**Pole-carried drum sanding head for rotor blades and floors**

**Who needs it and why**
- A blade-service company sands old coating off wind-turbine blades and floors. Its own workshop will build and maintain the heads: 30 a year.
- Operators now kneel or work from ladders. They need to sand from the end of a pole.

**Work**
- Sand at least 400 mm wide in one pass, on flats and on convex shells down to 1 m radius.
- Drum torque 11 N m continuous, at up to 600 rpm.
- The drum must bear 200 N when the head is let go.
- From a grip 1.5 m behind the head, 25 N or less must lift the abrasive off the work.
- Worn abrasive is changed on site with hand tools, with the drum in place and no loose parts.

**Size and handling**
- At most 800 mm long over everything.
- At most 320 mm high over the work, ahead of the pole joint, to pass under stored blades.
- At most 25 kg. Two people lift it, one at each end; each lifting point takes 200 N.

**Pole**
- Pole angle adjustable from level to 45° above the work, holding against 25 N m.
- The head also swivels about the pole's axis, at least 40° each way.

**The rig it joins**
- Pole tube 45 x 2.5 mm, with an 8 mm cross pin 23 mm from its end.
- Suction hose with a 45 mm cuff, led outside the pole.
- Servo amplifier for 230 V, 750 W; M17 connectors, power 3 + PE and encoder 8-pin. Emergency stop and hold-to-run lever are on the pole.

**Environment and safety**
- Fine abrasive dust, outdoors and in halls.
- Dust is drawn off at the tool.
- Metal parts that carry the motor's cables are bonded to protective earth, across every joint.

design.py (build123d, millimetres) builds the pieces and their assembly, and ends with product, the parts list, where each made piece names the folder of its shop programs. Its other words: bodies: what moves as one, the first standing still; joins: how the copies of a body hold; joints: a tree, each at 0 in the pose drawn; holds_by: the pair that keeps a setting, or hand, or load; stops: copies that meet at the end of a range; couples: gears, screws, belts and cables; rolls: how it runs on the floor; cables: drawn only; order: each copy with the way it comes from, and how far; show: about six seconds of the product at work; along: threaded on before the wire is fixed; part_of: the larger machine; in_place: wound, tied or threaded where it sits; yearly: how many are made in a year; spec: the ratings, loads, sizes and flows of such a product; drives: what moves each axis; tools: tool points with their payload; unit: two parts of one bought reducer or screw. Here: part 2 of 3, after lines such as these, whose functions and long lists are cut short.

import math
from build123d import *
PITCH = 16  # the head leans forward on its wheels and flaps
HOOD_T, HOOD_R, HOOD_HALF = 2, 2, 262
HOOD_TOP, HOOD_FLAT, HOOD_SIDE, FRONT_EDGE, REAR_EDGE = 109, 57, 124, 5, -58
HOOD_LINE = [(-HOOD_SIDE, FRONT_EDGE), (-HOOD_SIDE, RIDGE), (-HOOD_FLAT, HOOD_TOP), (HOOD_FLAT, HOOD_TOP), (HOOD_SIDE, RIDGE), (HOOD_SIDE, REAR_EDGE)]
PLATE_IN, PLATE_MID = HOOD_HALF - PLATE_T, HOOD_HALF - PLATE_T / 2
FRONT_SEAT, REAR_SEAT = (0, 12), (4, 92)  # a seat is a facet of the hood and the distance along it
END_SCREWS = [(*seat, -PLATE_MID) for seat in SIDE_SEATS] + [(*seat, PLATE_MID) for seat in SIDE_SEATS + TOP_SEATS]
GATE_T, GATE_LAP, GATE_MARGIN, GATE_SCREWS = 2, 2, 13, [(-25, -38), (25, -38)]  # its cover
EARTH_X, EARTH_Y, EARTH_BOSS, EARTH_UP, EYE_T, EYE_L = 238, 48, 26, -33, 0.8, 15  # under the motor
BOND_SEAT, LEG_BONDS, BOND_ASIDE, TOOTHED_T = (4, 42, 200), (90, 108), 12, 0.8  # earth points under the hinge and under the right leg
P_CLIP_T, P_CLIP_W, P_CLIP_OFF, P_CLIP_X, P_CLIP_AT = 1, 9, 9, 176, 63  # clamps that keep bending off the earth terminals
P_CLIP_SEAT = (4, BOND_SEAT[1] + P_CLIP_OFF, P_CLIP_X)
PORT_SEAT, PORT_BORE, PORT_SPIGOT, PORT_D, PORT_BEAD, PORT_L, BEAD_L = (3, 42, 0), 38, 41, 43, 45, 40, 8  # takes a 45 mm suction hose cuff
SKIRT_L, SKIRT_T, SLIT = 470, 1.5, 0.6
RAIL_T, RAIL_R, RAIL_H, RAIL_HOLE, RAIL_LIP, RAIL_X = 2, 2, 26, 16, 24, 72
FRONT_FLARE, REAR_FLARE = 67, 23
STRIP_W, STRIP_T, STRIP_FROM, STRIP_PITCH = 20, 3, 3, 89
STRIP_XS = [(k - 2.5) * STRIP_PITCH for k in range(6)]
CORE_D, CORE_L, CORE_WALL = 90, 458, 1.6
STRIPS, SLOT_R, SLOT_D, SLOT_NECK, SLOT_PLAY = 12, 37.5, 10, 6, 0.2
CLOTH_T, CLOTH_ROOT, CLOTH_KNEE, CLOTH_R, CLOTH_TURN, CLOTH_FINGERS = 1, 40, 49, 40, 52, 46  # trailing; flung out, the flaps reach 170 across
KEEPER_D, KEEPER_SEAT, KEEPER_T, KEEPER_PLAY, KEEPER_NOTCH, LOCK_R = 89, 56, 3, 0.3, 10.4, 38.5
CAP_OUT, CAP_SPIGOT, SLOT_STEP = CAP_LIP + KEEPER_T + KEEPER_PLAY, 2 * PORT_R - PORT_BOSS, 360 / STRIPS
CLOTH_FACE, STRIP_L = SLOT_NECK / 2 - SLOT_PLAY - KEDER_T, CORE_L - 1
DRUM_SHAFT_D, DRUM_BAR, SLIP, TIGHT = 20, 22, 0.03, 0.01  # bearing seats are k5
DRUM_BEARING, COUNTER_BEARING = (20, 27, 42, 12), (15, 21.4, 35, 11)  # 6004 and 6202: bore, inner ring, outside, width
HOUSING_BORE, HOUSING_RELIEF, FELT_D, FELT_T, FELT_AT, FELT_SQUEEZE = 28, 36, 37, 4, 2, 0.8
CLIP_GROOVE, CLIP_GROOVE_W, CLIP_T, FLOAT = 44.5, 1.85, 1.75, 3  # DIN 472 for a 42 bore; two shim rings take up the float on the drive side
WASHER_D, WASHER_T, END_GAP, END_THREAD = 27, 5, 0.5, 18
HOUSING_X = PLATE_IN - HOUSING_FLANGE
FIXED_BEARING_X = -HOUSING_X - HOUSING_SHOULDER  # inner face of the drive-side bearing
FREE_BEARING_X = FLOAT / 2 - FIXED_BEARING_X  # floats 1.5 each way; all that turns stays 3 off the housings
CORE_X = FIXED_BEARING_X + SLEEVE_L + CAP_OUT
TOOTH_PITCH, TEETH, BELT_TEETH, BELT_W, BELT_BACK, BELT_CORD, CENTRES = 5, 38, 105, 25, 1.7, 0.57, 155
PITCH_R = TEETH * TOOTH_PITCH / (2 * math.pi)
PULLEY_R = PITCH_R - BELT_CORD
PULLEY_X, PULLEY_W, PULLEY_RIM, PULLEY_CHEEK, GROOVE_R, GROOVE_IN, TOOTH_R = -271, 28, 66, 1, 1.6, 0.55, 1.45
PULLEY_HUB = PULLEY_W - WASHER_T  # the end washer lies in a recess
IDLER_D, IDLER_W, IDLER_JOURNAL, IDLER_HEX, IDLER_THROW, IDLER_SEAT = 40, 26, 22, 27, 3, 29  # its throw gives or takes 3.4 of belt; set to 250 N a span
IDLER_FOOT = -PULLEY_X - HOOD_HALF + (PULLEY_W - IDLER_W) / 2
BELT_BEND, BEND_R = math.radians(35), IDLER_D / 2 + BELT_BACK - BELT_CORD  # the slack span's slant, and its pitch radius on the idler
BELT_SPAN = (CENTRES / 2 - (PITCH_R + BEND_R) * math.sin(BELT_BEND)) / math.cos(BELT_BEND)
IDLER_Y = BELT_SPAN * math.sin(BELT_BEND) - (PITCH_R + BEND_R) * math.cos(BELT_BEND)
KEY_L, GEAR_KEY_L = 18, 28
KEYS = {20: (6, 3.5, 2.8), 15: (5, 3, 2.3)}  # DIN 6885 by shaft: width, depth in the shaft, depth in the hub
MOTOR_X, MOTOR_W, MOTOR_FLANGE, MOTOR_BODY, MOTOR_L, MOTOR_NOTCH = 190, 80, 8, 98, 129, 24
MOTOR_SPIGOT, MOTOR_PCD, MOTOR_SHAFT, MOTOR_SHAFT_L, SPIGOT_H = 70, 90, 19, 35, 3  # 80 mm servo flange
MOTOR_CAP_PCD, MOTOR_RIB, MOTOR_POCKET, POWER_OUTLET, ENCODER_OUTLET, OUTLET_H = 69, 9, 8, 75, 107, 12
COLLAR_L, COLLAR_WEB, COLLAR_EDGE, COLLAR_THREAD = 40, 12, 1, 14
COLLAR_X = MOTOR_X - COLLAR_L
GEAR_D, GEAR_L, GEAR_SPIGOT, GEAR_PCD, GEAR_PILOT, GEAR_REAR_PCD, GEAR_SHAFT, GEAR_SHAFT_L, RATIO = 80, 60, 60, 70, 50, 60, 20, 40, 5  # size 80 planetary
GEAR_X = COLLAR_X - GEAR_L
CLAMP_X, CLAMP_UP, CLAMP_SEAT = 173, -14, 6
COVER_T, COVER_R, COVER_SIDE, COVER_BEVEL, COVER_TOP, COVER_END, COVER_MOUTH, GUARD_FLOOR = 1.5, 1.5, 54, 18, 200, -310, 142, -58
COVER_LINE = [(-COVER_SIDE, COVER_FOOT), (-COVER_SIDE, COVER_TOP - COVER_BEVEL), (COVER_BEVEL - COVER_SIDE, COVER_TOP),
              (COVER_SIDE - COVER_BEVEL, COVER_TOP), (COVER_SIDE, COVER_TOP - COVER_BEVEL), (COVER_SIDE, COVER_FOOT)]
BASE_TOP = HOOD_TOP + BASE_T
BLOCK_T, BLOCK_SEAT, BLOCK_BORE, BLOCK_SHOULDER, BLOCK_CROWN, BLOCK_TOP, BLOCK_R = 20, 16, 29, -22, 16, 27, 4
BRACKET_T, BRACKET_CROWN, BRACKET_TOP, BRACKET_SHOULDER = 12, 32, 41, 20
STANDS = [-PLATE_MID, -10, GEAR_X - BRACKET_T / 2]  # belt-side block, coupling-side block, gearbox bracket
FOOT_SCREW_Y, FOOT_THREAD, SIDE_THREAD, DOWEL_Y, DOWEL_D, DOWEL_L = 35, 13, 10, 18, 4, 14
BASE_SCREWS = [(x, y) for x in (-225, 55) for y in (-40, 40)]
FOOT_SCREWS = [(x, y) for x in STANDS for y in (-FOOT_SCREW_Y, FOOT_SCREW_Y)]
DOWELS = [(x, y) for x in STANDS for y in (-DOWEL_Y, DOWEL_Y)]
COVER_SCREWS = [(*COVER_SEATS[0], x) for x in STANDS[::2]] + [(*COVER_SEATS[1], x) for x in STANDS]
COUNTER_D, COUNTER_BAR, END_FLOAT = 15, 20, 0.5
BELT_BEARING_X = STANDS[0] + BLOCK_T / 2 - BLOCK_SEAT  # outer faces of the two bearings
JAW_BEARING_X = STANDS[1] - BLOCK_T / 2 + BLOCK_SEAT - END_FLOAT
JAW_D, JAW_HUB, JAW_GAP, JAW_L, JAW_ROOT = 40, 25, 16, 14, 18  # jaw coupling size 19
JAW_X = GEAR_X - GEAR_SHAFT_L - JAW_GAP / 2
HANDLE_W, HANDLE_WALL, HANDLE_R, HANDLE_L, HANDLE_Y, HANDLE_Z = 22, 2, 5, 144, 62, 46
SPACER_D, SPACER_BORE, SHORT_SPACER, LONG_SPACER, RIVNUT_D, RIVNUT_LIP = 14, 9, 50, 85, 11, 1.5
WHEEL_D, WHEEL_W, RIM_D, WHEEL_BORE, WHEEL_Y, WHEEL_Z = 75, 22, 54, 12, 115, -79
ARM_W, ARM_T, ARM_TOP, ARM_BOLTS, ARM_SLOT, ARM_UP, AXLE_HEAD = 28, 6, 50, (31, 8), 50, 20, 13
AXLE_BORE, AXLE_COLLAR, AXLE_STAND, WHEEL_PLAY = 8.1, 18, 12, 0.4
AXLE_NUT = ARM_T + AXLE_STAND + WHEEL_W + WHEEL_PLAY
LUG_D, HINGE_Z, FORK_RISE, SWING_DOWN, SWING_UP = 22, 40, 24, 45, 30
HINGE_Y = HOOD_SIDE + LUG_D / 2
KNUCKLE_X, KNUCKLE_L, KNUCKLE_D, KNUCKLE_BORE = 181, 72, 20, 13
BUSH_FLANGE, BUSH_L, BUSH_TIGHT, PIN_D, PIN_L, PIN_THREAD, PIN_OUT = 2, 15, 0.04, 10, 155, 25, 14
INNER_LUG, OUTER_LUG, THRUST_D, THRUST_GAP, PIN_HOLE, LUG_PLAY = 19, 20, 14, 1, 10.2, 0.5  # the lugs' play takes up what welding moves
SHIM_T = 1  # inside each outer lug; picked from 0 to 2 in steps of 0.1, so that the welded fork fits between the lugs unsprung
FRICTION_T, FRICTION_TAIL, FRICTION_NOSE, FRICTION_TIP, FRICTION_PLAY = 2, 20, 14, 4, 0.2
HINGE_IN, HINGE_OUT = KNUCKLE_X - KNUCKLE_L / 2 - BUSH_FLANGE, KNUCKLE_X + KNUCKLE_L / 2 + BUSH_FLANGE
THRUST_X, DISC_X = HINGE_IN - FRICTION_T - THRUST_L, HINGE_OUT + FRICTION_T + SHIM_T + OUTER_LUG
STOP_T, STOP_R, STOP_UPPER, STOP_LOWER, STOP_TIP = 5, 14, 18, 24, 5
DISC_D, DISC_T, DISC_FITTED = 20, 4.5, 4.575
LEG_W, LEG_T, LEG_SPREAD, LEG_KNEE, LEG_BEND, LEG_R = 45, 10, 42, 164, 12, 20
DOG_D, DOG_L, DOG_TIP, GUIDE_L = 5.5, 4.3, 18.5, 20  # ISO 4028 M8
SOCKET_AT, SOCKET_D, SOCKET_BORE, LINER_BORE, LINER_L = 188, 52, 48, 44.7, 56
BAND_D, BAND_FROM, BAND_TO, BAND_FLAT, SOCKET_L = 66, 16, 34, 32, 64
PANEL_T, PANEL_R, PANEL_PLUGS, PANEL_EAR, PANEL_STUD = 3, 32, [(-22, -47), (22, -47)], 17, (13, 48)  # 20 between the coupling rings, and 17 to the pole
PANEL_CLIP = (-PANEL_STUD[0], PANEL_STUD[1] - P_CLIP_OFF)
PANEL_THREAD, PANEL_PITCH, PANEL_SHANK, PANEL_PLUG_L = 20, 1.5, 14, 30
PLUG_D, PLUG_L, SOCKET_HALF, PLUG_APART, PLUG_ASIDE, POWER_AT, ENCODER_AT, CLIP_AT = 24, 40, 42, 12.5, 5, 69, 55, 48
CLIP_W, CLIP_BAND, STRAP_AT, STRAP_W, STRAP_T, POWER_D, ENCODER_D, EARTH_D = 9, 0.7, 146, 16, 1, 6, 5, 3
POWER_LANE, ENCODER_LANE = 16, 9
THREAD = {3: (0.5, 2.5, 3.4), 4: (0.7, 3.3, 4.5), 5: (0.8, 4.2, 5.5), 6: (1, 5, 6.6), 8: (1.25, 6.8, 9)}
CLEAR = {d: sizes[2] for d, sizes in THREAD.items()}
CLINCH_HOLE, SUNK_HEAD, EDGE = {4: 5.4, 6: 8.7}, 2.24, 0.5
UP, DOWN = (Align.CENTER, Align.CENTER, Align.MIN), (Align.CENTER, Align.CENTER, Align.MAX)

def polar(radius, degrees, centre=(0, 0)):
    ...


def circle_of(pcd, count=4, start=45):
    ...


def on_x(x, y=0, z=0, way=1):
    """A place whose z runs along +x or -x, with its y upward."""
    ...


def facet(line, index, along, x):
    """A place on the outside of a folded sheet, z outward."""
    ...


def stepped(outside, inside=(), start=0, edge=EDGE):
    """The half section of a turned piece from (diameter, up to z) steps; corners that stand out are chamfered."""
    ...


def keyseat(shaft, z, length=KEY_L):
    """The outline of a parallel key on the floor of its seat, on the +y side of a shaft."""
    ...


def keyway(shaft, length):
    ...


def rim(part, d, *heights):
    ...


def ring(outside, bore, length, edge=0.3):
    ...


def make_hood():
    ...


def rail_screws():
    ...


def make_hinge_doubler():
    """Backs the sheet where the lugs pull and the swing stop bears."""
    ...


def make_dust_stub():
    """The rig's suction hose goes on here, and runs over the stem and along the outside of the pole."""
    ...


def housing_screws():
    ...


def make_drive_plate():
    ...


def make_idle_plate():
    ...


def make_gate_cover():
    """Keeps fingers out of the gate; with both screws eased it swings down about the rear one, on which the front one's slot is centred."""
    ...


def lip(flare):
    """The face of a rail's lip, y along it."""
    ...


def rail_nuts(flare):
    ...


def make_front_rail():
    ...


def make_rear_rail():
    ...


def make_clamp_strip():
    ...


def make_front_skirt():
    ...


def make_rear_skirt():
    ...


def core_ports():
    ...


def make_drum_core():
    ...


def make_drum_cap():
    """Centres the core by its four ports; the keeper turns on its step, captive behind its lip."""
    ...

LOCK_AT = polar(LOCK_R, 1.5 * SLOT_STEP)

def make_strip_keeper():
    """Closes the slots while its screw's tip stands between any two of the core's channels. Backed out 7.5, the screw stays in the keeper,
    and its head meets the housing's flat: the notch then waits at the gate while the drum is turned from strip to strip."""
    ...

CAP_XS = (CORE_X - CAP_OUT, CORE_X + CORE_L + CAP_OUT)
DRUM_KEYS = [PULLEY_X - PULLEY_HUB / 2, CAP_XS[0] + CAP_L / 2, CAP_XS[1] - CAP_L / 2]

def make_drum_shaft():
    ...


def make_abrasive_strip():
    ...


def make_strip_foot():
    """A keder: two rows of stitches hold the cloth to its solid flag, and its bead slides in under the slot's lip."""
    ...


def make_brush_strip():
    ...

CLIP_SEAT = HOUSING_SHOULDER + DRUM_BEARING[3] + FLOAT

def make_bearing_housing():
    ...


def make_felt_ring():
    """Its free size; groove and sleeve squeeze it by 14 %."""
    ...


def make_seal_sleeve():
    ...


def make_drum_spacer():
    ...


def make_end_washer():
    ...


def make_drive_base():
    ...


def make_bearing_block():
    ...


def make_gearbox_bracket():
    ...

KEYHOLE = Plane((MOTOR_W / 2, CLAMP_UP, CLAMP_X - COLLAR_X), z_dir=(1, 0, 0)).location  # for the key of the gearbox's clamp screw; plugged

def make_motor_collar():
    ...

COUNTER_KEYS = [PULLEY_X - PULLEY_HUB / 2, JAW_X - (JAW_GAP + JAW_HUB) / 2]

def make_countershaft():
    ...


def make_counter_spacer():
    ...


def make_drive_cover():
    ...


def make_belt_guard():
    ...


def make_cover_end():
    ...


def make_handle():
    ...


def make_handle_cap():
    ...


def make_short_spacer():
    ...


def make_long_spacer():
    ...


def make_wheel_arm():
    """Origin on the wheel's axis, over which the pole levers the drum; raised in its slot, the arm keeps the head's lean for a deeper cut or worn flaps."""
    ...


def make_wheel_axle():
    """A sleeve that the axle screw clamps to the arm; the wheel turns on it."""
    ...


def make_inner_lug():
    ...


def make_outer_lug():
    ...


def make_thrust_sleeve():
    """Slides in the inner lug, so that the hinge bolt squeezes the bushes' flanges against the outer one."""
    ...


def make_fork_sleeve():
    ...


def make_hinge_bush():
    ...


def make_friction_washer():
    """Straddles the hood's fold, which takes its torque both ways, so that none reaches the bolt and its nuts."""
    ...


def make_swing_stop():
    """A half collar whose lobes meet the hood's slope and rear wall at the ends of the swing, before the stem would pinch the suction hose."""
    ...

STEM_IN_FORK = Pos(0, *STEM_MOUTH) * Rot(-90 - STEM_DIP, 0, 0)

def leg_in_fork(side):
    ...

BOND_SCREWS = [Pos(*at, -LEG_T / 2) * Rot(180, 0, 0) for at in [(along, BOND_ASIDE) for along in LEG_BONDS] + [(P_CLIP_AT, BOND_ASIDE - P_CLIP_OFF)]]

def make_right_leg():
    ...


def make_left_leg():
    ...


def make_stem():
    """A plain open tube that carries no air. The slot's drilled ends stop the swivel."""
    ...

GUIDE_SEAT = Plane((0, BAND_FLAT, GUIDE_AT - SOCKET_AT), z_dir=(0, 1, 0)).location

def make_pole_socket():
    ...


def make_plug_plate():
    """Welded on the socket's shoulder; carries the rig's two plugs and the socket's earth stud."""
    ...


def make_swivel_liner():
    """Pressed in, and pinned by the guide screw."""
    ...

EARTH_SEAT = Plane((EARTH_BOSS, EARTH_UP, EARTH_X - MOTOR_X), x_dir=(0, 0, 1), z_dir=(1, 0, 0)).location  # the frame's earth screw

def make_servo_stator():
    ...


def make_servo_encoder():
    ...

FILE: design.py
def make_servo_rotor():
    """Shaft, magnets and the encoder's disc."""
    with BuildPart() as rotor:
        revolve(stepped([(MOTOR_SHAFT, -SPIGOT_H), (20, 15.1), (42, 83.9), (15, 108), (36, 110), (8, 114)], start=-MOTOR_SHAFT_L), Axis.Z)
    return rotor.part


def make_gearbox_case():
    with BuildPart() as case:
        revolve(stepped([(GEAR_SPIGOT - SLIP, 0), (GEAR_D - 1, GEAR_L), (GEAR_PILOT - SLIP, GEAR_L + 2)], [(GEAR_SHAFT + 0.1, 22), (54, 48), (12.1, GEAR_L + 2)], start=-SPIGOT_H), Axis.Z)
        with Locations(*circle_of(GEAR_PCD)):
            Hole(6 / 2, 10)
        with Locations(*[(x, y, GEAR_L) for x, y in circle_of(GEAR_REAR_PCD)]):
            Hole(5 / 2, 10)
    return case.part


GEAR_KEY = GEAR_X - GEAR_SHAFT_L + 4 + GEAR_KEY_L / 2
CLAMP_SCREW = Plane((CLAMP_SEAT, CLAMP_UP, CLAMP_X - GEAR_X), z_dir=(1, 0, 0)).location


def make_gearbox_output():
    """Output shaft with its carrier and three planets."""
    with BuildPart() as output:
        revolve(stepped([(GEAR_SHAFT, 22.1), (46, 31)], start=-GEAR_SHAFT_L), Axis.Z)
        with Locations(*[(x, y, 31) for x, y in circle_of(33, 3, 90)]):
            Cylinder(10, 16.9, align=UP)
        extrude(keyseat(GEAR_SHAFT, GEAR_KEY - GEAR_X, GEAR_KEY_L), GEAR_SHAFT, mode=Mode.SUBTRACT)
    return output.part


def make_gearbox_input():
    """Sun pinion with the slit hub that grips the motor's shaft."""
    mouth = CLAMP_X - GEAR_X + 9
    with BuildPart() as sun:
        revolve(stepped([(12, GEAR_L + 2.1), (40, mouth)], start=32), Axis.Z)
        with Locations((0, 0, mouth)):
            Hole(MOTOR_SHAFT / 2, GEAR_X + mouth - MOTOR_X + MOTOR_SHAFT_L + 0.5)
            Box(1.5, 30, 20, align=(Align.CENTER, Align.MAX, Align.MAX), mode=Mode.SUBTRACT)
        with Locations(CLAMP_SCREW):
            Cylinder(4.5, 20, align=UP, mode=Mode.SUBTRACT)
            Hole(CLEAR[5] / 2, CLAMP_SEAT)
            Hole(5 / 2, 25)
    return sun.part


def sector(inner, outer, since, to):
    with BuildSketch() as piece:
        with BuildLine():
            Line(polar(inner, since), polar(outer, since))
            Line(polar(inner, to), polar(outer, to))
            CenterArc((0, 0), inner, since, to - since)
            CenterArc((0, 0), outer, since, to - since)
        make_face()
    return piece.sketch


def jaw_hub(bore, first_jaw):
    with BuildPart() as hub:
        revolve(stepped([(JAW_D, JAW_HUB)], [(bore, JAW_HUB)]), Axis.Z)
        for k in range(3):
            extrude(sector(JAW_ROOT / 2 + 0.5, JAW_D / 2 - EDGE, first_jaw + 120 * k - 15, first_jaw + 120 * k + 15), JAW_L, dir=(0, 0, -1))
        keyway(bore, JAW_HUB)
        with Locations(Plane((0, JAW_D / 2, JAW_HUB / 2), z_dir=(0, 1, 0)).location):
            Hole(5 / 2, JAW_D / 2)
    return hub.part


def make_coupling_spider():
    with BuildPart() as spider:
        Cylinder(JAW_ROOT / 2, JAW_L - 2)
        for k in range(6):
            extrude(sector(JAW_ROOT / 2 - 1, JAW_D / 2 - EDGE, 60 * k - 15, 60 * k + 15), JAW_L / 2 - 1, both=True)
    return spider.part


def pulley(bore, flanged):
    with BuildPart() as wheel:
        with BuildSketch():
            Circle(PULLEY_R)
            with PolarLocations(PULLEY_R - GROOVE_IN, TEETH):
                SlotCenterPoint((0.5, 0), (0, 0), 2 * GROOVE_R, mode=Mode.SUBTRACT)
        extrude(amount=PULLEY_W)
        if flanged:
            with Locations((0, 0, 0), (0, 0, PULLEY_W - PULLEY_CHEEK)):
                Cylinder(PULLEY_RIM / 2, PULLEY_CHEEK, align=UP)
        with Locations(Rot(180, 0, 0)):
            CounterBoreHole(bore / 2, WASHER_D / 2 + EDGE, WASHER_T)
        chamfer(rim(wheel, bore, WASHER_T, PULLEY_W), EDGE)
        keyway(bore, PULLEY_W)
    return wheel.part


def onward(start, distance, radius):
    """The place that far along a straight, or along an arc that bends left."""
    return start * (Pos(0, radius) * Rot(0, 0, math.degrees(distance / radius)) * Pos(0, -radius) if radius else Pos(distance, 0))


def belt_runs():
    """The pitch line from the drum's pulley up the tight span and round: (start, distance so far, length, radius); y points inward."""
    wrap = (PITCH_R * (math.pi + BELT_BEND), PITCH_R)
    runs, start, so_far = [], Pos(PITCH_R, 0) * Rot(0, 0, 90), 0
    for length, radius in ((CENTRES, 0), wrap, (BELT_SPAN, 0), (2 * BELT_BEND * BEND_R, -BEND_R), (BELT_SPAN, 0), wrap):
        runs.append((start, so_far, length, radius))
        start, so_far = onward(start, length, radius), so_far + length
    return runs


def belt_loop(inward):
    with BuildSketch() as loop:
        with BuildLine():
            for start, _, length, radius in belt_runs():
                a, b, c = [(onward(start, share * length, radius) * Pos(0, inward)).position for share in (0, 0.5, 1)]
                if radius:
                    ThreePointArc(a, b, c)
                else:
                    Line(a, c)
        make_face()
    return loop.sketch


def make_belt():
    """Origin on the drum's axis."""
    teeth = [onward(start, k * TOOTH_PITCH - so_far, radius) * Pos(0, BELT_CORD + GROOVE_IN) * Rot(0, 0, -90)
             for start, so_far, length, radius in belt_runs() for k in range(BELT_TEETH) if so_far <= k * TOOTH_PITCH < so_far + length]
    with BuildPart() as belt:
        with BuildSketch():
            add(belt_loop(BELT_CORD - BELT_BACK))
            add(belt_loop(BELT_CORD - 0.02), mode=Mode.SUBTRACT)
            with Locations(*teeth):
                SlotCenterPoint((0.3, 0), (0, 0), 2 * TOOTH_R)
        extrude(amount=BELT_W)
    return belt.part


def make_idler_hub():
    """A spanner on its foot swings it about the off-centre screw, which then clamps it."""
    with BuildPart() as hub:
        extrude(hex_socket(IDLER_HEX, IDLER_FOOT - 0.1, IDLER_FOOT - 0.1), IDLER_FOOT - 0.1)
        Cylinder(IDLER_JOURNAL / 2, IDLER_FOOT + IDLER_W, align=UP)
        with Locations((0, IDLER_THROW, IDLER_FOOT + IDLER_W)):
            CounterBoreHole(CLEAR[6] / 2, 11 / 2, IDLER_FOOT + IDLER_W - IDLER_SEAT)
    return hub.part


def make_wheel_tyre():
    with BuildPart() as tyre:
        with BuildSketch(Plane.XZ) as section:
            with Locations((RIM_D / 2, WHEEL_W / 2)):
                Rectangle((WHEEL_D - RIM_D) / 2, WHEEL_W, align=(Align.MIN, Align.CENTER))
            fillet(section.vertices().group_by(Axis.X)[-1], 7)
        revolve(axis=Axis.Z)
    return tyre.part


def make_wheel_rim():
    """Two dished discs on a nylon hub."""
    half = [(WHEEL_BORE / 2, 0), (10, 0), (11, 4), (15, 4), (17, 6), (22, 6), (RIM_D / 2 - 2, 0.5), (RIM_D / 2, 0.5)]
    with BuildPart() as disc:
        with BuildSketch(Plane.XZ):
            Polygon(*half, *[(r, WHEEL_W - z) for r, z in half[::-1]], align=None)
        revolve(axis=Axis.Z)
    return disc.part


def make_plug():
    """Keyed nose on z = 0, cable entry toward -z."""
    with BuildPart() as plug:
        revolve(stepped([(10, 7 - PLUG_L), (18, 13 - PLUG_L), (PLUG_D, 0), (16, 8)], start=-PLUG_L, edge=1), Axis.Z)
        with Locations((0, 8, 0)):
            Box(2, 2, 8, align=UP)
    return plug.part


def make_socket():
    """The plug's mate, with its fluted coupling ring."""
    with BuildPart() as socket:
        revolve(stepped([(PLUG_D, 13), (19, 16), (PLUG_D - 1, SOCKET_HALF - 12), (17, SOCKET_HALF - 6), (10, SOCKET_HALF)], edge=1), Axis.Z)
        Hole(8, 8)
        with Locations((0, 8, 0)):
            Box(2, 2, 8, align=UP, mode=Mode.SUBTRACT)
        with PolarLocations(PLUG_D / 2 + 0.5, 12, 15):
            Cylinder(1.2, 13, align=UP, mode=Mode.SUBTRACT)
    return socket.part


def make_panel_plug():
    """Its flange lies on z = 0, with the keyed nose above and the threaded shank and cable gland below."""
    with BuildPart() as plug:
        revolve(stepped([(10, 6 - PANEL_PLUG_L), (16, -PANEL_SHANK), (PANEL_THREAD, 0), (PLUG_D, 3), (16, 11)], start=-PANEL_PLUG_L), Axis.Z)
        with Locations((0, 8, 3)):
            Box(2, 2, 8, align=UP)
    return plug.part


def taut(circles, grow=0):
    """The outline drawn taut round (x, y, radius) circles, which are listed anticlockwise."""
    normals = [math.degrees(math.atan2(b[1] - a[1], b[0] - a[0]) - math.acos((a[2] - b[2]) / math.dist(a[:2], b[:2]))) for a, b in zip(circles, circles[1:] + circles[:1])]
    with BuildSketch() as outline:
        with BuildLine():
            for a, b, before, after in zip(circles, circles[1:] + circles[:1], normals[-1:] + normals, normals):
                CenterArc(a[:2], a[2] + grow, before, (after - before) % 360)
                Line(polar(a[2] + grow, after, a), polar(b[2] + grow, after, b))
        make_face()
    return outline.sketch


def band_round(circles, thickness):
    return taut(circles, thickness) - taut(circles)


def leg_corners(*signs):
    return [(x * LEG_W / 2, y * LEG_T / 2, 0.02) for x, y in signs]


def hose_clip(circles, screw):
    with BuildPart() as clip:
        extrude(band_round(circles, CLIP_BAND), CLIP_W / 2, both=True)
        with Locations(screw):
            Box(12, 7, CLIP_W, align=(Align.CENTER, Align.MIN, Align.CENTER))
            with Locations((0, 3.5, 0)):
                Box(12, 7 - 2 * CLIP_BAND, CLIP_W - 2 * CLIP_BAND, mode=Mode.SUBTRACT)
                Cylinder(2.9, 18, rotation=(0, 90, 0))
    return clip.part


PLUG_UP = (LEG_T + PLUG_D) / 2
LANE_UP, LANE_DOWN = (LEG_T + POWER_D) / 2 + 0.2, -(LEG_T + EARTH_D) / 2 - 0.2


def make_leg_clip():
    plugs = [(PLUG_ASIDE + x, PLUG_UP, PLUG_D / 2) for x in (PLUG_APART, -PLUG_APART)]
    return hose_clip(leg_corners((-1, 1), (-1, -1), (1, -1)) + plugs, Pos(0, -LEG_T / 2 - CLIP_BAND / 2) * Rot(0, 0, 180))


def make_cable_strap():
    over = [(x, LANE_UP, POWER_D / 2 + 0.4) for x in (POWER_LANE, ENCODER_LANE)]
    under = [(BOND_ASIDE, LANE_DOWN, EARTH_D / 2 + 0.4)]
    with BuildPart() as strap:
        extrude(band_round(leg_corners((-1, 1), (-1, -1)) + under + leg_corners((1, -1), (1, 1)) + over, STRAP_T), STRAP_W)
    return strap.part


P_CLIP_EYE = (-P_CLIP_OFF, P_CLIP_T + EARTH_D / 2)


def make_lead_clamp():
    """A P-clip, closed; the lead runs through it along x."""
    with BuildPart() as clamp:
        with BuildSketch(Plane.YZ):
            with Locations((-P_CLIP_OFF, 0)):
                Rectangle(P_CLIP_OFF + P_CLIP_W / 2, 2 * P_CLIP_T, align=Align.MIN)
            with Locations(P_CLIP_EYE):
                Circle(EARTH_D / 2 + P_CLIP_T)
                Circle(EARTH_D / 2, mode=Mode.SUBTRACT)
        extrude(amount=P_CLIP_W / 2, both=True)
        Hole(CLEAR[4] / 2)
    return clamp.part


# ---- Standard parts

def hex_socket(across, top, depth):
    with BuildSketch(Plane.XY.offset(top - depth)) as socket:
        RegularPolygon(across / 2, 6, major_radius=False)
    return socket.sketch


def screw(kind, d, length):
    with BuildPart() as part:
        Cylinder(d / 2, length, align=DOWN)
        chamfer(part.edges().sort_by(Axis.Z)[0], 0.1 * d)
        if kind == "cap":
            head, key = {3: (5.5, 2.5), 5: (8.5, 4), 6: (10, 5), 8: (13, 6), 10: (16, 8)}[d]
            Cylinder(head / 2, d, align=UP)
            chamfer(part.edges().sort_by(Axis.Z)[-1], 0.1 * d)
            extrude(hex_socket(key, d, 0.55 * d), d, mode=Mode.SUBTRACT)
        elif kind == "button":
            with BuildSketch(Plane.XZ):
                with BuildLine():
                    Polyline((0.4 * d, 0.55 * d), (0, 0.55 * d), (0, 0), (0.95 * d, 0), (0.95 * d, 0.08 * d))
                    RadiusArc((0.4 * d, 0.55 * d), (0.95 * d, 0.08 * d), d)
                make_face()
            revolve(axis=Axis.Z)
            extrude(hex_socket({4: 2.5, 5: 3}[d], 0.55 * d, 0.35 * d), d, mode=Mode.SUBTRACT)
        elif kind == "sunk":
            Cone(d / 2, SUNK_HEAD * d / 2, (SUNK_HEAD - 1) * d / 2, align=DOWN)
            extrude(hex_socket(d - 2, 0, 0.4 * d), d, mode=Mode.SUBTRACT)
        elif kind == "set":
            extrude(hex_socket(d / 2, 0, 0.6 * d), d, mode=Mode.SUBTRACT)
        else:
            extrude(hex_socket(10, 4, 4), 4)
    return part.part


def lock_nut(d):
    across, high, collar, top = {4: (7, 3.2, 6.6, 5), 8: (13, 6.8, 12.2, 9.2), 10: (16, 8.4, 15, 11.4)}[d]
    with BuildPart() as nut:
        extrude(hex_socket(across, high, high), high)
        Cylinder(collar / 2, top, align=UP)
        chamfer(nut.edges().sort_by(Axis.Z)[-1], 0.11 * d)
        Hole(d / 2)
    return nut.part


def make_guide_screw():
    """The dog's tip is on z = 0."""
    with BuildPart() as guide:
        revolve(stepped([(DOG_D, DOG_L), (8, GUIDE_L)], edge=0.3), Axis.Z)
        extrude(hex_socket(4, GUIDE_L, 5), 5, mode=Mode.SUBTRACT)
    return guide.part


def thin_nut(d, across):
    with BuildPart() as nut:
        extrude(hex_socket(across, 4, 4), 4)
        Hole(d / 2)
    return nut.part


def make_earth_eye():
    """A crimped ring terminal; its barrel points to -x."""
    with BuildPart() as eye:
        with BuildSketch():
            Circle(4)
            Rectangle(EYE_L, 4, align=(Align.MAX, Align.CENTER))
            Circle(4.3 / 2, mode=Mode.SUBTRACT)
        extrude(amount=EYE_T)
        with Locations((-EYE_L, 0, 2.2)):
            Cylinder(2, EYE_L / 2, rotation=(0, 90, 0), align=UP)
    return eye.part


def clinch_stud(length):
    with BuildPart() as stud:
        revolve(stepped([(4, length)], edge=0), Axis.Z)
    return stud.part


def clinch_nut(d):
    body, high = {4: (7.9, 2), 6: (11, 4)}[d]
    with BuildPart() as nut:
        revolve(stepped([(CLINCH_HOLE[d], 0), (body, high)], [(d, high)], start=-0.9, edge=0), Axis.Z)
    return nut.part


def make_rivet_nut():
    with BuildPart() as nut:
        revolve(stepped([(15, RIVNUT_LIP), (RIVNUT_D, 16)], [(8, 16)], edge=0), Axis.Z)
    return nut.part


def make_hinge_bolt():
    with BuildPart() as stud:
        revolve(stepped([(PIN_D, PIN_L)], edge=1), Axis.Z)
    return stud.part


def make_disc_spring():
    bore, edge, rise = PIN_HOLE / 2, DISC_D / 2, DISC_FITTED - DISC_T
    with BuildPart() as spring:
        with BuildSketch(Plane.XZ):
            Polygon((bore, rise), (edge - 1, 0), (edge, 0), (edge, DISC_T), (bore + 1, DISC_FITTED), (bore, DISC_FITTED), align=None)
        revolve(axis=Axis.Z)
    return spring.part


def make_circlip():
    with BuildPart() as clip:
        with BuildSketch():
            Circle(CLIP_GROOVE / 2)
            Circle(CLIP_GROOVE / 2 - 4, mode=Mode.SUBTRACT)
            Rectangle(8, CLIP_GROOVE, align=(Align.CENTER, Align.MIN), mode=Mode.SUBTRACT)
        extrude(amount=CLIP_T)
    return clip.part


def parallel_key(shaft, length=KEY_L):
    with BuildPart() as key:
        extrude(keyseat(shaft, 0, length), KEYS[shaft][0])
    return key.part


def make_dowel():
    with BuildPart() as dowel:
        revolve(stepped([(DOWEL_D, DOWEL_L)], edge=0.4), Axis.Z)
    return dowel.part


def inner_ring(bore, shoulder, outside, width):
    return ring(shoulder, bore, width)


def outer_ring(bore, shoulder, outside, width):
    """With its balls and seals."""
    with BuildPart() as part:
        revolve(stepped([(outside, width)], [(outside - 6, 0.5), (shoulder + 0.1, width - 0.5), (outside - 6, width)], edge=0.3), Axis.Z)
    return part.part


# ---- Places

AXIS_HEIGHT = WHEEL_D / 2 - (Rot(PITCH, 0, 0) * Pos(0, WHEEL_Y, WHEEL_Z)).position.Z
HEAD = Pos(0, 0, AXIS_HEIGHT) * Rot(PITCH, 0, 0)
TURNED = HEAD * Rot(-360 / TEETH, 0, 0)
FORK = HEAD * Pos(0, HINGE_Y, HINGE_Z) * Rot(FORK_RISE, 0, 0)
STEM = FORK * STEM_IN_FORK
LEG = FORK * leg_in_fork(1)
SIDES = (-1, 1)  # belt side, motor side
RAILS = [(HEAD * Rot(0, 0, turn) * Pos(0, HOOD_SIDE - HOOD_T, facet(HOOD_LINE, *seat, 0).position.Z - RAIL_HOLE), flare)
         for turn, seat, flare in ((180, FRONT_SEAT, FRONT_FLARE), (0, REAR_SEAT, REAR_FLARE))]
LIPS = [place * lip(flare) * Pos(0, STRIP_FROM, 0) for place, flare in RAILS]
SLOTS = [TURNED * Pos(CORE_X + CORE_L / 2, 0, 0) * Rot(360 * k / STRIPS, 0, 0) for k in range(STRIPS)]
HANDLES = [(side, HOOD_HALF + length) for side, length in zip(SIDES, (LONG_SPACER, SHORT_SPACER))]


def drum(x, way=1):
    return HEAD * on_x(x, 0, 0, way)


def keyed(x, way=1):
    return TURNED * on_x(x, 0, 0, way)


def shaft(x, way=1):
    return HEAD * on_x(x, 0, CENTRES, way)


def hinge(side, x):
    return FORK * on_x(side * x, way=side)


def outward(side, x, y, z):
    return HEAD * on_x(side * x, y, z, side)


def on_leg(along, across=0, up=0):
    return LEG * on_x(along, across, up)


def set_screw(x, bore, length):
    """Its tip bears on the key."""
    return HEAD * Pos(x, 0, CENTRES + bore / 2 - KEYS[bore][1] + KEYS[bore][0] + length)


FLIP = Rot(180, 0, 0)
GRIPS = [outward(side, x + RIVNUT_LIP + HANDLE_W / 2, 0, HANDLE_Z) for side, x in HANDLES]
WHEELS = [outward(side, HOOD_HALF, WHEEL_Y, WHEEL_Z) for side in SIDES]
SHAFT_ENDS = [drum(PULLEY_X - PULLEY_HUB, -1), drum(FREE_BEARING_X + DRUM_BEARING[3]), shaft(PULLEY_X - PULLEY_HUB, -1)]
KEEPERS = [keyed(x - s * CAP_OUT, s) for x, s in zip(CAP_XS, SIDES)]
IDLER = outward(-1, HOOD_HALF, IDLER_Y, CENTRES / 2)
DRUM_BEARINGS = [drum(FIXED_BEARING_X, -1), drum(FREE_BEARING_X)]
COUNTER_BEARINGS = [shaft(BELT_BEARING_X), shaft(JAW_BEARING_X, -1)]
POWER_JOINT, ENCODER_JOINT = on_leg(POWER_AT, PLUG_ASIDE + PLUG_APART, PLUG_UP), on_leg(ENCODER_AT, PLUG_ASIDE - PLUG_APART, PLUG_UP)
GUIDE = STEM * Pos(0, 0, SOCKET_AT) * GUIDE_SEAT
PANEL = STEM * Pos(0, 0, SOCKET_AT + SOCKET_L)
POLE_PLUGS = [PANEL * Pos(*at, PANEL_T) for at in PANEL_PLUGS]
EARTH_STUDS = [(HEAD * Pos(EARTH_X, EARTH_Y, HOOD_TOP), HOOD_T), (HEAD * facet(HOOD_LINE, *BOND_SEAT), HOOD_T), (PANEL * Pos(*PANEL_STUD) * FLIP, PANEL_T)]
LEG_EARTHS = [LEG * place * Rot(0, 0, turn) for place, turn in zip(BOND_SCREWS, (0, 180))]
CLAMP_STUDS = [(HEAD * facet(HOOD_LINE, *P_CLIP_SEAT), HOOD_T), (PANEL * Pos(*PANEL_CLIP) * FLIP, PANEL_T)]
LEAD_CLAMPS = [place for place, _ in CLAMP_STUDS] + [LEG * BOND_SCREWS[2]]
EARTH_EYES = [place for place, _ in EARTH_STUDS] + [shaft(MOTOR_X) * EARTH_SEAT] + [place * Pos(0, 0, TOOTHED_T) for place in LEG_EARTHS]

if __name__ == "__main__":
    hood_screw, short_screw, rail_nut, plug, socket = screw("button", 4, 10), screw("button", 4, 8), clinch_nut(4), make_plug(), make_socket()
    small_button, washer, key_6 = screw("button", 5, 16), make_end_washer(), parallel_key(20)
    brush, cloth, panel_plug = make_brush_strip(), make_abrasive_strip(), make_panel_plug()

    def many(piece, places):
        return [place * piece for place in places]

    assembly = Compound(children=[
        HEAD * make_hood(),  # Hood-1
        HEAD * facet(HOOD_LINE, *PORT_SEAT) * make_dust_stub(),  # Dust stub-1
        *many(make_inner_lug(), [hinge(s, THRUST_X + THRUST_GAP) for s in SIDES]),  # Inner lug
        *many(make_outer_lug(), [hinge(s, DISC_X - OUTER_LUG) for s in SIDES]),  # Outer lug
        *many(make_hinge_doubler(), [HEAD * Pos(s * KNUCKLE_X, 0, 0) for s in SIDES]),  # Hinge doubler
        *many(clinch_stud(10), [place * Pos(0, 0, -sheet) for place, sheet in EARTH_STUDS]),  # Earth stud
        *many(make_earth_eye(), EARTH_EYES),  # Earth eye
        *many(lock_nut(4), [place * Pos(0, 0, EYE_T) for place in EARTH_EYES[:3]]),  # Earth nut
        *many(short_screw, [place * Pos(0, 0, EYE_T) for place in EARTH_EYES[3:]]),  # Earth screw
        *many(ring(8, 4.3, TOOTHED_T, 0), LEG_EARTHS),  # Earth washer
        *many(make_lead_clamp(), LEAD_CLAMPS),  # Lead clamp
        *many(clinch_stud(12), [place * Pos(0, 0, -sheet) for place, sheet in CLAMP_STUDS]),  # P-clip stud
        *many(lock_nut(4), [place * Pos(0, 0, 2 * P_CLIP_T) for place in LEAD_CLAMPS[:2]]),  # P-clip nut
        LEAD_CLAMPS[2] * Pos(0, 0, 2 * P_CLIP_T) * short_screw,  # P-clip screw-1
        *many(clinch_nut(6), [HEAD * Pos(x, y, HOOD_TOP - HOOD_T) * FLIP for x, y in BASE_SCREWS]),  # Base nut
        drum(-HOOD_HALF) * make_drive_plate(),  # Drive plate-1
        drum(PLATE_IN) * make_idle_plate(),  # Idle plate-1
        drum(HOOD_HALF) * make_gate_cover(),  # Gate cover-1
        *many(hood_screw, [drum(HOOD_HALF + GATE_T) * Pos(*at) for at in GATE_SCREWS]),  # Gate screw
        *many(hood_screw, [HEAD * facet(HOOD_LINE, *seat) for seat in END_SCREWS]),  # Hood screw
        *many(short_screw, [HEAD * facet(HOOD_LINE, *seat) for seat in rail_screws()]),  # Rail screw
        RAILS[0][0] * make_front_rail(),  # Front rail-1
        RAILS[1][0] * make_rear_rail(),  # Rear rail-1
        *many(rail_nut, [place * nut for place, flare in RAILS for nut in rail_nuts(flare)]),  # Rail nut
        LIPS[0] * make_front_skirt(),  # Front skirt-1
        LIPS[1] * make_rear_skirt(),  # Rear skirt-1
        *many(make_clamp_strip(), [place * Pos(0, STRIP_W / 2, SKIRT_T) for place in LIPS]),  # Clamp strip
        *many(hood_screw, [place * Pos(x, STRIP_W / 2, SKIRT_T + STRIP_T) for place in LIPS for x in STRIP_XS]),  # Strip screw

        keyed(0) * make_drum_shaft(),  # Drum shaft-1
        *many(key_6, [keyed(x) for x in DRUM_KEYS]),  # Large key
        keyed(CORE_X) * make_drum_core(),  # Drum core-1
        *many(make_drum_cap(), [keyed(x, -s) for x, s in zip(CAP_XS, SIDES)]),  # Drum cap
        *many(make_strip_keeper(), KEEPERS),  # Strip keeper
        *many(screw("cap", 5, 10), [place * Pos(*LOCK_AT, KEEPER_T) for place in KEEPERS]),  # Keeper screw
        *many(small_button, [keyed(x, s) * Pos(*p) for x, s in zip(CAP_XS, SIDES) for p in core_ports()]),  # Cap screw
        *many(make_strip_foot(), SLOTS),  # Strip foot
        *many(brush, SLOTS),  # Brush strip
        *many(cloth, [place * Pos(0, CLOTH_ROOT, CLOTH_FACE) * Rot(0, 180, 0) for place in SLOTS]),  # Abrasive strip
        *many(make_seal_sleeve(), [drum(x, s) for x, s in zip(CAP_XS, SIDES)]),  # Seal sleeve
        *many(make_bearing_housing(), [drum(s * HOUSING_X, s) for s in SIDES]),  # Bearing housing
        *many(make_felt_ring(), [drum(s * (HOUSING_X + FELT_AT), s) for s in SIDES]),  # Felt ring
        *many(screw("button", 5, 20), [drum(s * HOOD_HALF, s) * Pos(*p) for s in SIDES for p in housing_screws()]),  # Housing screw
        *many(inner_ring(*DRUM_BEARING), DRUM_BEARINGS),  # Drum bearing inner
        *many(outer_ring(*DRUM_BEARING), DRUM_BEARINGS),  # Drum bearing outer
        *many(ring(DRUM_BEARING[2] - 0.1, 30, FLOAT / 2, 0), [DRUM_BEARINGS[0] * Pos(0, 0, DRUM_BEARING[3] + z) for z in (0, FLOAT / 2)]),  # Shim ring
        *many(make_circlip(), [drum(s * (HOUSING_X + CLIP_SEAT), s) for s in SIDES]),  # Circlip
        drum(PULLEY_X) * make_drum_spacer(),  # Drum spacer-1
        keyed(PULLEY_X - PULLEY_W) * pulley(DRUM_SHAFT_D, flanged=True),  # Drum pulley-1
        *many(washer, SHAFT_ENDS),  # End washer
        *many(screw("sunk", 6, 20), [place * Pos(0, 0, WASHER_T) for place in SHAFT_ENDS]),  # End screw

        HEAD * Pos(0, 0, HOOD_TOP) * make_drive_base(),  # Drive base-1
        *many(screw("cap", 6, 14), [HEAD * Pos(x, y, BASE_TOP) for x, y in BASE_SCREWS]),  # Base screw
        *many(screw("sunk", 5, 16), [HEAD * Pos(x, y, HOOD_TOP) * FLIP for x, y in FOOT_SCREWS]),  # Foot screw
        *many(make_dowel(), [HEAD * Pos(x, y, HOOD_TOP) for x, y in DOWELS]),  # Dowel
        *many(make_bearing_block(), [shaft(x + s * BLOCK_T / 2, -s) for x, s in zip(STANDS, SIDES)]),  # Bearing block
        *many(inner_ring(*COUNTER_BEARING), COUNTER_BEARINGS),  # Counter bearing inner
        *many(outer_ring(*COUNTER_BEARING), COUNTER_BEARINGS),  # Counter bearing outer
        shaft(0) * make_countershaft(),  # Countershaft-1
        *many(parallel_key(15), [shaft(x) for x in COUNTER_KEYS]),  # Small key
        shaft(PULLEY_X) * make_counter_spacer(),  # Counter spacer-1
        shaft(PULLEY_X - PULLEY_W) * pulley(COUNTER_D, flanged=False),  # Counter pulley-1
        drum(PULLEY_X - (PULLEY_W + BELT_W) / 2) * make_belt(),  # Belt-1

        IDLER * make_idler_hub(),  # Idler hub-1
        IDLER * Pos(0, 0, IDLER_FOOT) * ring(IDLER_D, IDLER_JOURNAL + 0.1, IDLER_W, EDGE),  # Idler roller-1
        IDLER * Pos(0, IDLER_THROW, IDLER_SEAT) * screw("cap", 6, 40),  # Idler screw-1
        shaft(JAW_X - JAW_GAP / 2, -1) * jaw_hub(COUNTER_D, 90),  # Driven hub-1
        shaft(JAW_X) * make_coupling_spider(),  # Coupling spider-1
        shaft(JAW_X + JAW_GAP / 2) * jaw_hub(GEAR_SHAFT, 30),  # Driving hub-1
        *many(screw("set", 5, 6), [set_screw(COUNTER_KEYS[1], COUNTER_D, 6), set_screw(JAW_X + (JAW_GAP + JAW_HUB) / 2, GEAR_SHAFT, 6)]),  # Set screw
        shaft(GEAR_KEY) * parallel_key(GEAR_SHAFT, GEAR_KEY_L),  # Gearbox key-1
        shaft(GEAR_X - BRACKET_T) * make_gearbox_bracket(),  # Gearbox bracket-1
        shaft(GEAR_X) * make_gearbox_case(),  # Gearbox case-1
        shaft(GEAR_X) * make_gearbox_output(),  # Gearbox output-1
        shaft(GEAR_X) * make_gearbox_input(),  # Gearbox input-1
        shaft(GEAR_X) * CLAMP_SCREW * screw("cap", 5, 16),  # Clamp screw-1
        *many(screw("cap", 6, 20), [shaft(GEAR_X - BRACKET_T, -1) * Pos(*p) for p in circle_of(GEAR_PCD)]),  # Gearbox screw
        shaft(COLLAR_X) * make_motor_collar(),  # Motor collar-1
        shaft(COLLAR_X) * KEYHOLE * screw("set", 8, 8),  # Collar plug-1
        *many(screw("cap", 5, 20), [shaft(COLLAR_X + COLLAR_WEB) * Pos(*p) for p in circle_of(GEAR_REAR_PCD)]),  # Collar screw
        shaft(MOTOR_X) * make_servo_stator(),  # Servo stator-1
        shaft(MOTOR_X) * make_servo_rotor(),  # Servo rotor-1
        shaft(MOTOR_X) * make_servo_encoder(),  # Servo encoder-1
        *many(screw("cap", 3, 30), [shaft(MOTOR_X + MOTOR_L - MOTOR_POCKET) * Pos(*p) for p in circle_of(MOTOR_CAP_PCD)]),  # Encoder screw
        *many(screw("cap", 6, 20), [shaft(MOTOR_X + MOTOR_FLANGE) * Pos(*p) for p in circle_of(MOTOR_PCD)]),  # Motor screw
        HEAD * make_drive_cover(),  # Drive cover-1
        HEAD * make_belt_guard(),  # Belt guard-1
        drum(COVER_END) * make_cover_end(),  # Cover end-1
        *many(screw("cap", 5, 10), [HEAD * facet(COVER_LINE, *seat) for seat in COVER_SCREWS]),  # Cover screw

        *many(make_handle(), GRIPS),  # Handle
        *many(make_handle_cap(), [place * on_x(s * (HANDLE_L / 2 - HANDLE_WALL), way=s) for place in GRIPS for s in SIDES]),  # Handle cap
        *many(make_rivet_nut(), [outward(s, x, y, HANDLE_Z) for s, x in HANDLES for y in (-HANDLE_Y, HANDLE_Y)]),  # Rivet nut
        *many(make_long_spacer(), [outward(-1, HOOD_HALF, y, HANDLE_Z) for y in (-HANDLE_Y, HANDLE_Y)]),  # Long spacer
        *many(make_short_spacer(), [outward(1, HOOD_HALF, y, HANDLE_Z) for y in (-HANDLE_Y, HANDLE_Y)]),  # Short spacer
        *many(screw("cap", 8, 110), [outward(-1, PLATE_IN, y, HANDLE_Z) * FLIP for y in (-HANDLE_Y, HANDLE_Y)]),  # Long handle screw
        *many(screw("cap", 8, 75), [outward(1, PLATE_IN, y, HANDLE_Z) * FLIP for y in (-HANDLE_Y, HANDLE_Y)]),  # Short handle screw
        *many(make_wheel_arm(), WHEELS),  # Wheel arm
        *many(make_wheel_axle(), WHEELS),  # Wheel axle
        *many(screw("cap", 8, 55), [place * FLIP for place in WHEELS]),  # Axle screw
        *many(make_wheel_rim(), [place * Pos(0, 0, AXLE_NUT - WHEEL_W - WHEEL_PLAY / 2) for place in WHEELS]),  # Wheel rim
        *many(make_wheel_tyre(), [place * Pos(0, 0, AXLE_NUT - WHEEL_W - WHEEL_PLAY / 2) for place in WHEELS]),  # Wheel tyre
        *many(ring(16, 8.4, 1.6, 0), [place * Pos(0, 0, AXLE_NUT) for place in WHEELS]),  # Axle washer
        *many(lock_nut(8), [place * Pos(0, 0, AXLE_NUT + 1.6) for place in WHEELS]),  # Axle nut
        *many(ring(12, 6.4, 1.6, 0), [outward(s, HOOD_HALF + ARM_T, WHEEL_Y, z) for s in SIDES for z in ARM_BOLTS]),  # Arm washer
        *many(screw("hex", 6, 20), [outward(s, HOOD_HALF + ARM_T + 1.6, WHEEL_Y, z) for s in SIDES for z in ARM_BOLTS]),  # Arm bolt

        *many(make_fork_sleeve(), [hinge(s, KNUCKLE_X - KNUCKLE_L / 2) for s in SIDES]),  # Fork sleeve
        *many(make_swing_stop(), [FORK * on_x(s * (KNUCKLE_X + (KNUCKLE_L - STOP_T) / 2 - EDGE) - STOP_T / 2) for s in SIDES]),  # Swing stop
        FORK * leg_in_fork(-1) * make_left_leg(),  # Left leg-1
        LEG * make_right_leg(),  # Right leg-1
        STEM * make_stem(),  # Stem-1
        *many(make_hinge_bush(), [place for s in SIDES for place in (hinge(s, HINGE_IN), hinge(s, HINGE_OUT) * FLIP)]),  # Hinge bush
        *many(make_friction_washer(), [HEAD * on_x(s * x - FRICTION_T / 2, HINGE_Y, HINGE_Z) for s in SIDES for x in (HINGE_IN - FRICTION_T / 2, HINGE_OUT + FRICTION_T / 2)]),  # Friction washer
        *many(ring(KNUCKLE_D, PIN_HOLE, SHIM_T, 0), [hinge(s, HINGE_OUT + FRICTION_T) for s in SIDES]),  # Hinge shim
        *many(make_thrust_sleeve(), [hinge(s, THRUST_X) for s in SIDES]),  # Thrust sleeve
        *many(make_hinge_bolt(), [hinge(s, THRUST_X - PIN_OUT) for s in SIDES]),  # Hinge bolt
        *many(make_disc_spring(), [hinge(s, DISC_X) for s in SIDES]),  # Disc spring
        *many(lock_nut(10), [place for s in SIDES for place in (hinge(s, THRUST_X) * FLIP, hinge(s, DISC_X + DISC_FITTED))]),  # Hinge nut
        STEM * Pos(0, 0, SOCKET_AT) * make_pole_socket(),  # Pole socket-1
        STEM * Pos(0, 0, SOCKET_AT) * make_swivel_liner(),  # Swivel liner-1
        GUIDE * Pos(0, 0, DOG_TIP - BAND_FLAT) * make_guide_screw(),  # Guide screw-1
        GUIDE * thin_nut(8, 13),  # Guide nut-1
        PANEL * make_plug_plate(),  # Plug plate-1

        POWER_JOINT * plug,  # Power plug-1
        POWER_JOINT * socket,  # Power socket-1
        ENCODER_JOINT * plug,  # Encoder plug-1
        ENCODER_JOINT * socket,  # Encoder socket-1
        POLE_PLUGS[0] * panel_plug,  # Pole power plug-1
        POLE_PLUGS[1] * panel_plug,  # Pole encoder plug-1
        *many(thin_nut(PANEL_THREAD, 24), [PANEL * Pos(*at) * FLIP for at in PANEL_PLUGS]),  # Plug nut
        on_leg(CLIP_AT) * make_leg_clip(),  # Leg clip-1
        on_leg(STRAP_AT) * make_cable_strap(),  # Cable strap-1
    ])


# ---- Product

def point(place, *local):
    return [round(v, 3) for v in (place * Pos(*local)).position]


def toward(place, *local):
    return [round(v, 5) for v in ((place * Pos(*local)).position - place.position).normalized()]


def copies(name, *numbers):
    return [f"{name}-{n}" for n in numbers]


def first(name, count, start=1):
    return copies(name, *range(start, start + count))


def each(number, *names):
    return [f"{name}-{number}" for name in names]


def put(names, origin=None, travel=40):
    step = {"put": [names] if isinstance(names, str) else names}
    return step | {"from": origin, "travel": travel} if origin else step


def group(name, *steps):
    return {"group": name, "steps": list(steps)}


def lead(d, *stations):
    return {"d": d, "finish": "black rubber", "through": [[body, point(place, *at), toward(place, *way)] for body, place, at, way in stations]}


def earth_lead(*stations):
    return lead(EARTH_D, *stations) | {"finish": "#8fae2a plastic"}


def at_eye(body, number, way):
    """A lead leaves the terminal's barrel, way -1, or enters it, way 1."""
    return body, EARTH_EYES[number - 1], (-EYE_L, 0, 2.2), (way, 0, 0)


def in_clamp(body, number, way):
    return [(body, LEAD_CLAMPS[number - 1], (end * way * P_CLIP_W / 2, *P_CLIP_EYE), (way, 0, 0)) for end in SIDES]


def made(name, material, finish, **more):
    return {name: {"folder": name.lower().replace(" ", "_"), "material": material, "finish": finish, **more}}


def bought(name, what, finish="zinc steel", **more):
    return {name: {"bought": what, "finish": finish, **more}}


def tapped(d, place, depth):
    return {"male": False, "d": d, "pitch": THREAD[d][0], "from": point(place, 0, 0, 0), "to": point(place, 0, 0, -depth)}


def threaded(male, d, pitch, since, to):
    return {"male": male, "d": d, "pitch": pitch, "from": [0, 0, since], "to": [0, 0, to]}


SHEET, PLATE, EXTRUDED, BRIGHT = "aluminium 5052-H32", "aluminium 6061-T6", "aluminium 6063-T6", "aluminium"
SERVO = "AC servo motor 80 mm 750 W 230 V 4.4 A, 2.39 N m at 3000 rpm, with 17-bit encoder and thermal protector, IP65"
GEARBOX = "planetary gearbox size 80, 5:1, 110 N m, IP54"
COUPLING = "jaw coupling size 19, steel hubs, 64 Shore D, bores 15 and 20, 21 N m"
TENSIONER = "eccentric belt tension roller 40 x 26 with two sealed ball bearings, throw 3, for M6"
WHEEL = "rubber-tyred wheel 75 x 22, bore 12, 50 kg"
POWER_PAIR, ENCODER_PAIR = "M17 power connector pair 3 + PE, earthed shell, 630 V 20 A, IP67", "M17 shielded encoder connector pair 8-pin, IP67"
JAW_THREAD = tapped(5, Plane((0, JAW_D / 2, JAW_HUB / 2), z_dir=(0, 1, 0)).location, 7)
PLUG_THREAD = threaded(True, PANEL_THREAD, PANEL_PITCH, -PANEL_SHANK, 0)
X, Y, Z = (toward(HEAD, *axis) for axis in ((1, 0, 0), (0, 1, 0), (0, 0, 1)))
LEFT, BELOW, OUT = toward(HEAD, -1, 0, 0), toward(HEAD, 0, 0, -1), {1: [-1, 0, 0], 2: [1, 0, 0]}
IN, ALONG_STEM, AHEAD = {1: OUT[2], 2: OUT[1]}, toward(STEM, 0, 0, 1), (0, 0, 1)
ORIGIN, BOTH, MOTOR = (0, 0, 0), (1, 2), shaft(MOTOR_X)


def end_steps(n, plate, spacer, screws):
    caps = [put(name, toward(GRIPS[n - 1], s, 0, 0), 10) for name, s in zip(first("Handle cap", 2, 2 * n - 1), SIDES)]
    return [group(f"handle {n}", put(f"Handle-{n}"), *caps, put(first("Rivet nut", 2, 2 * n - 1), IN[n], 20)),
            group(f"housing {n}", put(f"Bearing housing-{n}"), {"put": [f"Felt ring-{n}"], "in_place": "opened"}),  # folded, and let spring into its groove
            group(f"end {n}", put(plate), put(f"@housing {n}", IN[n]), put(first("Housing screw", 4, 4 * n - 3), OUT[n]),
                  put(first(spacer, 2), OUT[n]), put(f"@handle {n}", OUT[n]), put(first(screws, 2), IN[n], 120))]


def skirt_steps(n, side):
    place, face = RAILS[n - 1][0], toward(LIPS[n - 1], 0, 0, 1)
    return [group(f"{side} skirt", put(f"{side} rail-1"), put(first("Rail nut", 2, 8 * n - 7), toward(place, 0, -1, 0), 5),
                  put(first("Rail nut", 6, 8 * n - 5), toward(LIPS[n - 1], 0, 0, -1), 5), put(f"{side} skirt-1", face),
                  put(f"Clamp strip-{n}", face, 10), put(first("Strip screw", 6, 6 * n - 5), face, 15)),
            put(f"@{side} skirt", BELOW, 60), put(first("Rail screw", 2, 2 * n - 1), toward(place, 0, 1, 0), 15)]


def wheel_steps(n):
    return [group(f"arm {n}", put(f"Wheel arm-{n}"), put(f"Axle screw-{n}", IN[n], 60), put(f"Wheel axle-{n}", OUT[n], 55),
                  put(each(n, "Wheel rim", "Wheel tyre"), OUT[n], 50), put(f"Axle washer-{n}", OUT[n], 20), put(f"Axle nut-{n}", OUT[n], 20)),
            put(f"@arm {n}", OUT[n], 20), put(first("Arm washer", 2, 2 * n - 1), OUT[n], 5), put(first("Arm bolt", 2, 2 * n - 1), OUT[n], 25)]


def hinge_steps(n):
    return [put(first("Friction washer", 2, 2 * n - 1), Z, 40), put(f"Hinge shim-{n}", Z, 40), put(f"Thrust sleeve-{n}", IN[n], 30), put(f"Hinge bolt-{n}", IN[n], 160),
            put(f"Hinge nut-{2 * n - 1}", IN[n], 20), put(f"Disc spring-{n}", OUT[n], 25), put(f"Hinge nut-{2 * n}", OUT[n], 20)]


def strip_steps(n):
    return [put(f"Brush strip-{n}", X, 520), group(f"strip {n}", put(f"Strip foot-{n}"), put(f"Abrasive strip-{n}", toward(SLOTS[n - 1], 0, 1, -1), 20)), put(f"@strip {n}", X, 520)]


def stud_steps(place, stud, held, nut):
    way = toward(place, *AHEAD)
    return [put(stud, [-v for v in way], 15), put(held, way, 12), put(nut, way, 12)]


def earth_steps(n):
    return stud_steps(EARTH_EYES[n - 1], *each(n, "Earth stud", "Earth eye", "Earth nut"))


def clamp_steps(n):
    return stud_steps(LEAD_CLAMPS[n - 1], *each(n, "P-clip stud", "Lead clamp", "P-clip nut"))


product = {
    "name": "Blade treatment flap sanding head",
    "yearly": 30,
    "part_of": "blade and floor sanding rig with its pole, servo amplifier and dust extractor",
    "pieces": {
        **made("Hood", SHEET, BRIGHT), **made("Dust stub", PLATE, BRIGHT), **made("Inner lug", PLATE, BRIGHT), **made("Outer lug", PLATE, BRIGHT),
        **made("Hinge doubler", SHEET, BRIGHT), **made("Drive plate", PLATE, BRIGHT), **made("Idle plate", PLATE, BRIGHT), **made("Gate cover", SHEET, BRIGHT),
        **made("Front rail", SHEET, BRIGHT), **made("Rear rail", SHEET, BRIGHT), **made("Clamp strip", SHEET, BRIGHT),
        **made("Front skirt", "rubber NR", "#b98672 rubber"), **made("Rear skirt", "rubber NR", "#8a6458 rubber"),
        **made("Drum shaft", "steel C45", "blackened steel"), **made("Drum core", EXTRUDED, BRIGHT), **made("Drum cap", PLATE, BRIGHT), **made("Strip keeper", "stainless steel 304", "stainless steel"),
        **made("Abrasive strip", "fabric", "#8c4636 fabric"),  # P120 aluminium oxide cloth
        **made("Seal sleeve", "stainless steel 303", "stainless steel"), **made("Bearing housing", PLATE, "#1c1c1e anodised"),
        **made("Felt ring", "felt", "grey felt"), **made("Drum spacer", "stainless steel 303", "stainless steel"),
        **made("End washer", "stainless steel 303", "stainless steel"), **made("Counter spacer", "stainless steel 303", "stainless steel"),
        **made("Drive base", PLATE, BRIGHT), **made("Bearing block", PLATE, BRIGHT),
        **made("Countershaft", "steel C45", "blackened steel"), **made("Gearbox bracket", PLATE, BRIGHT), **made("Motor collar", PLATE, BRIGHT),
        **made("Drive cover", SHEET, BRIGHT), **made("Belt guard", SHEET, BRIGHT), **made("Cover end", SHEET, BRIGHT),
        **made("Handle", EXTRUDED, BRIGHT), **made("Handle cap", SHEET, BRIGHT),
        **made("Long spacer", "structural steel S355", "zinc steel"), **made("Short spacer", "structural steel S355", "zinc steel"),
        **made("Wheel arm", "structural steel S355", "#5c4034 paint"), **made("Wheel axle", "steel C45", "zinc steel"),
        **made("Fork sleeve", PLATE, BRIGHT), **made("Swing stop", PLATE, BRIGHT), **made("Left leg", SHEET, BRIGHT), **made("Right leg", SHEET, BRIGHT),
        **made("Stem", PLATE, BRIGHT), **made("Thrust sleeve", "stainless steel 303", "stainless steel"),
        **made("Hinge bush", "phosphor bronze", "bronze"), **made("Friction washer", "stainless steel 304", "stainless steel"),
        **made("Pole socket", PLATE, BRIGHT), **made("Plug plate", SHEET, BRIGHT), **made("Swivel liner", "acetal (POM)", "white plastic"),

        **bought("Servo stator", SERVO, "black paint", material=PLATE, grams=1900,
                 threads=[tapped(3, Pos(*p, MOTOR_BODY), 10) for p in circle_of(MOTOR_CAP_PCD)] + [tapped(4, EARTH_SEAT, 9)]),
        **bought("Servo rotor", SERVO, "steel", material="steel C45", grams=750),
        **bought("Servo encoder", SERVO, "black paint", material=PLATE, grams=200),
        **bought("Gearbox case", GEARBOX, "blackened steel", material="steel C45", grams=1150,
                 threads=[tapped(6, Pos(*p) * FLIP, 10) for p in circle_of(GEAR_PCD)] + [tapped(5, Pos(*p, GEAR_L), 10) for p in circle_of(GEAR_REAR_PCD)]),
        **bought("Gearbox output", GEARBOX, "steel", material="alloy steel 42CrMo4", grams=380),
        **bought("Gearbox input", GEARBOX, "steel", material="alloy steel 42CrMo4", grams=240, threads=[tapped(5, CLAMP_SCREW * Pos(0, 0, -CLAMP_SEAT - 0.75), 12)]),
        **bought("Driven hub", COUPLING, "steel", material="steel C45", grams=230, threads=[JAW_THREAD]),
        **bought("Driving hub", COUPLING, "steel", material="steel C45", grams=200, threads=[JAW_THREAD]),
        **bought("Coupling spider", COUPLING, "green plastic", material="TPU", grams=10),
        **bought("Drum pulley", "flanged timing pulley 38-5MGT-25, bore 20 with keyway, recessed", BRIGHT, material=PLATE, grams=180),
        **bought("Counter pulley", "plain timing pulley 38-5MGT-25, bore 15 with keyway, recessed", "blackened steel", material="steel C45", grams=495),
        **bought("Belt", "toothed belt 525-5MGT-25", "black rubber", material="rubber CR", grams=54),
        **bought("Idler hub", TENSIONER, "steel", material="steel C45", grams=105), **bought("Idler roller", TENSIONER, "steel", material="steel C45", grams=120),
        **bought("Brush strip", f"tampico brush strip {STRIP_L} x 45 on a grooved round foot", "#cdb887 plastic", material="PP", grams=75),
        **bought("Strip foot", f"solid PP keder, 4 mm bead with a single flag, {STRIP_L} long", "white plastic", material="PP", grams=9),
        **bought("Wheel rim", WHEEL, material="galvanised steel DX51D", grams=80), **bought("Wheel tyre", WHEEL, "black rubber", material="rubber NR", grams=55),
        **bought("Drum bearing inner", "BEARING 6004", "steel"), **bought("Drum bearing outer", "BEARING 6004", "blackened steel"),  # all four are 2RS, sealed on both sides
        **bought("Counter bearing inner", "BEARING 6202", "steel"), **bought("Counter bearing outer", "BEARING 6202", "blackened steel"),
        **bought("Circlip", "internal circlip DIN 472 42 x 1.75", "blackened steel", material="spring steel", grams=5),
        **bought("Disc spring", "pack of three nested disc springs DIN 2093 20 x 10.2 x 1.5, 7500 N", "steel", material="spring steel", grams=8),
        **bought("Shim ring", "shim ring DIN 988 30 x 42 x 1.5", "steel", material="spring steel", grams=8),
        **bought("Hinge shim", "stainless shim ring 10.2 x 20 x 1", "stainless steel", material="stainless steel 304", grams=2),
        **bought("Large key", "parallel key DIN 6885 A 6 x 6 x 18", "steel", material="steel C45", grams=5),
        **bought("Gearbox key", "parallel key DIN 6885 A 6 x 6 x 28", "steel", material="steel C45", grams=8),
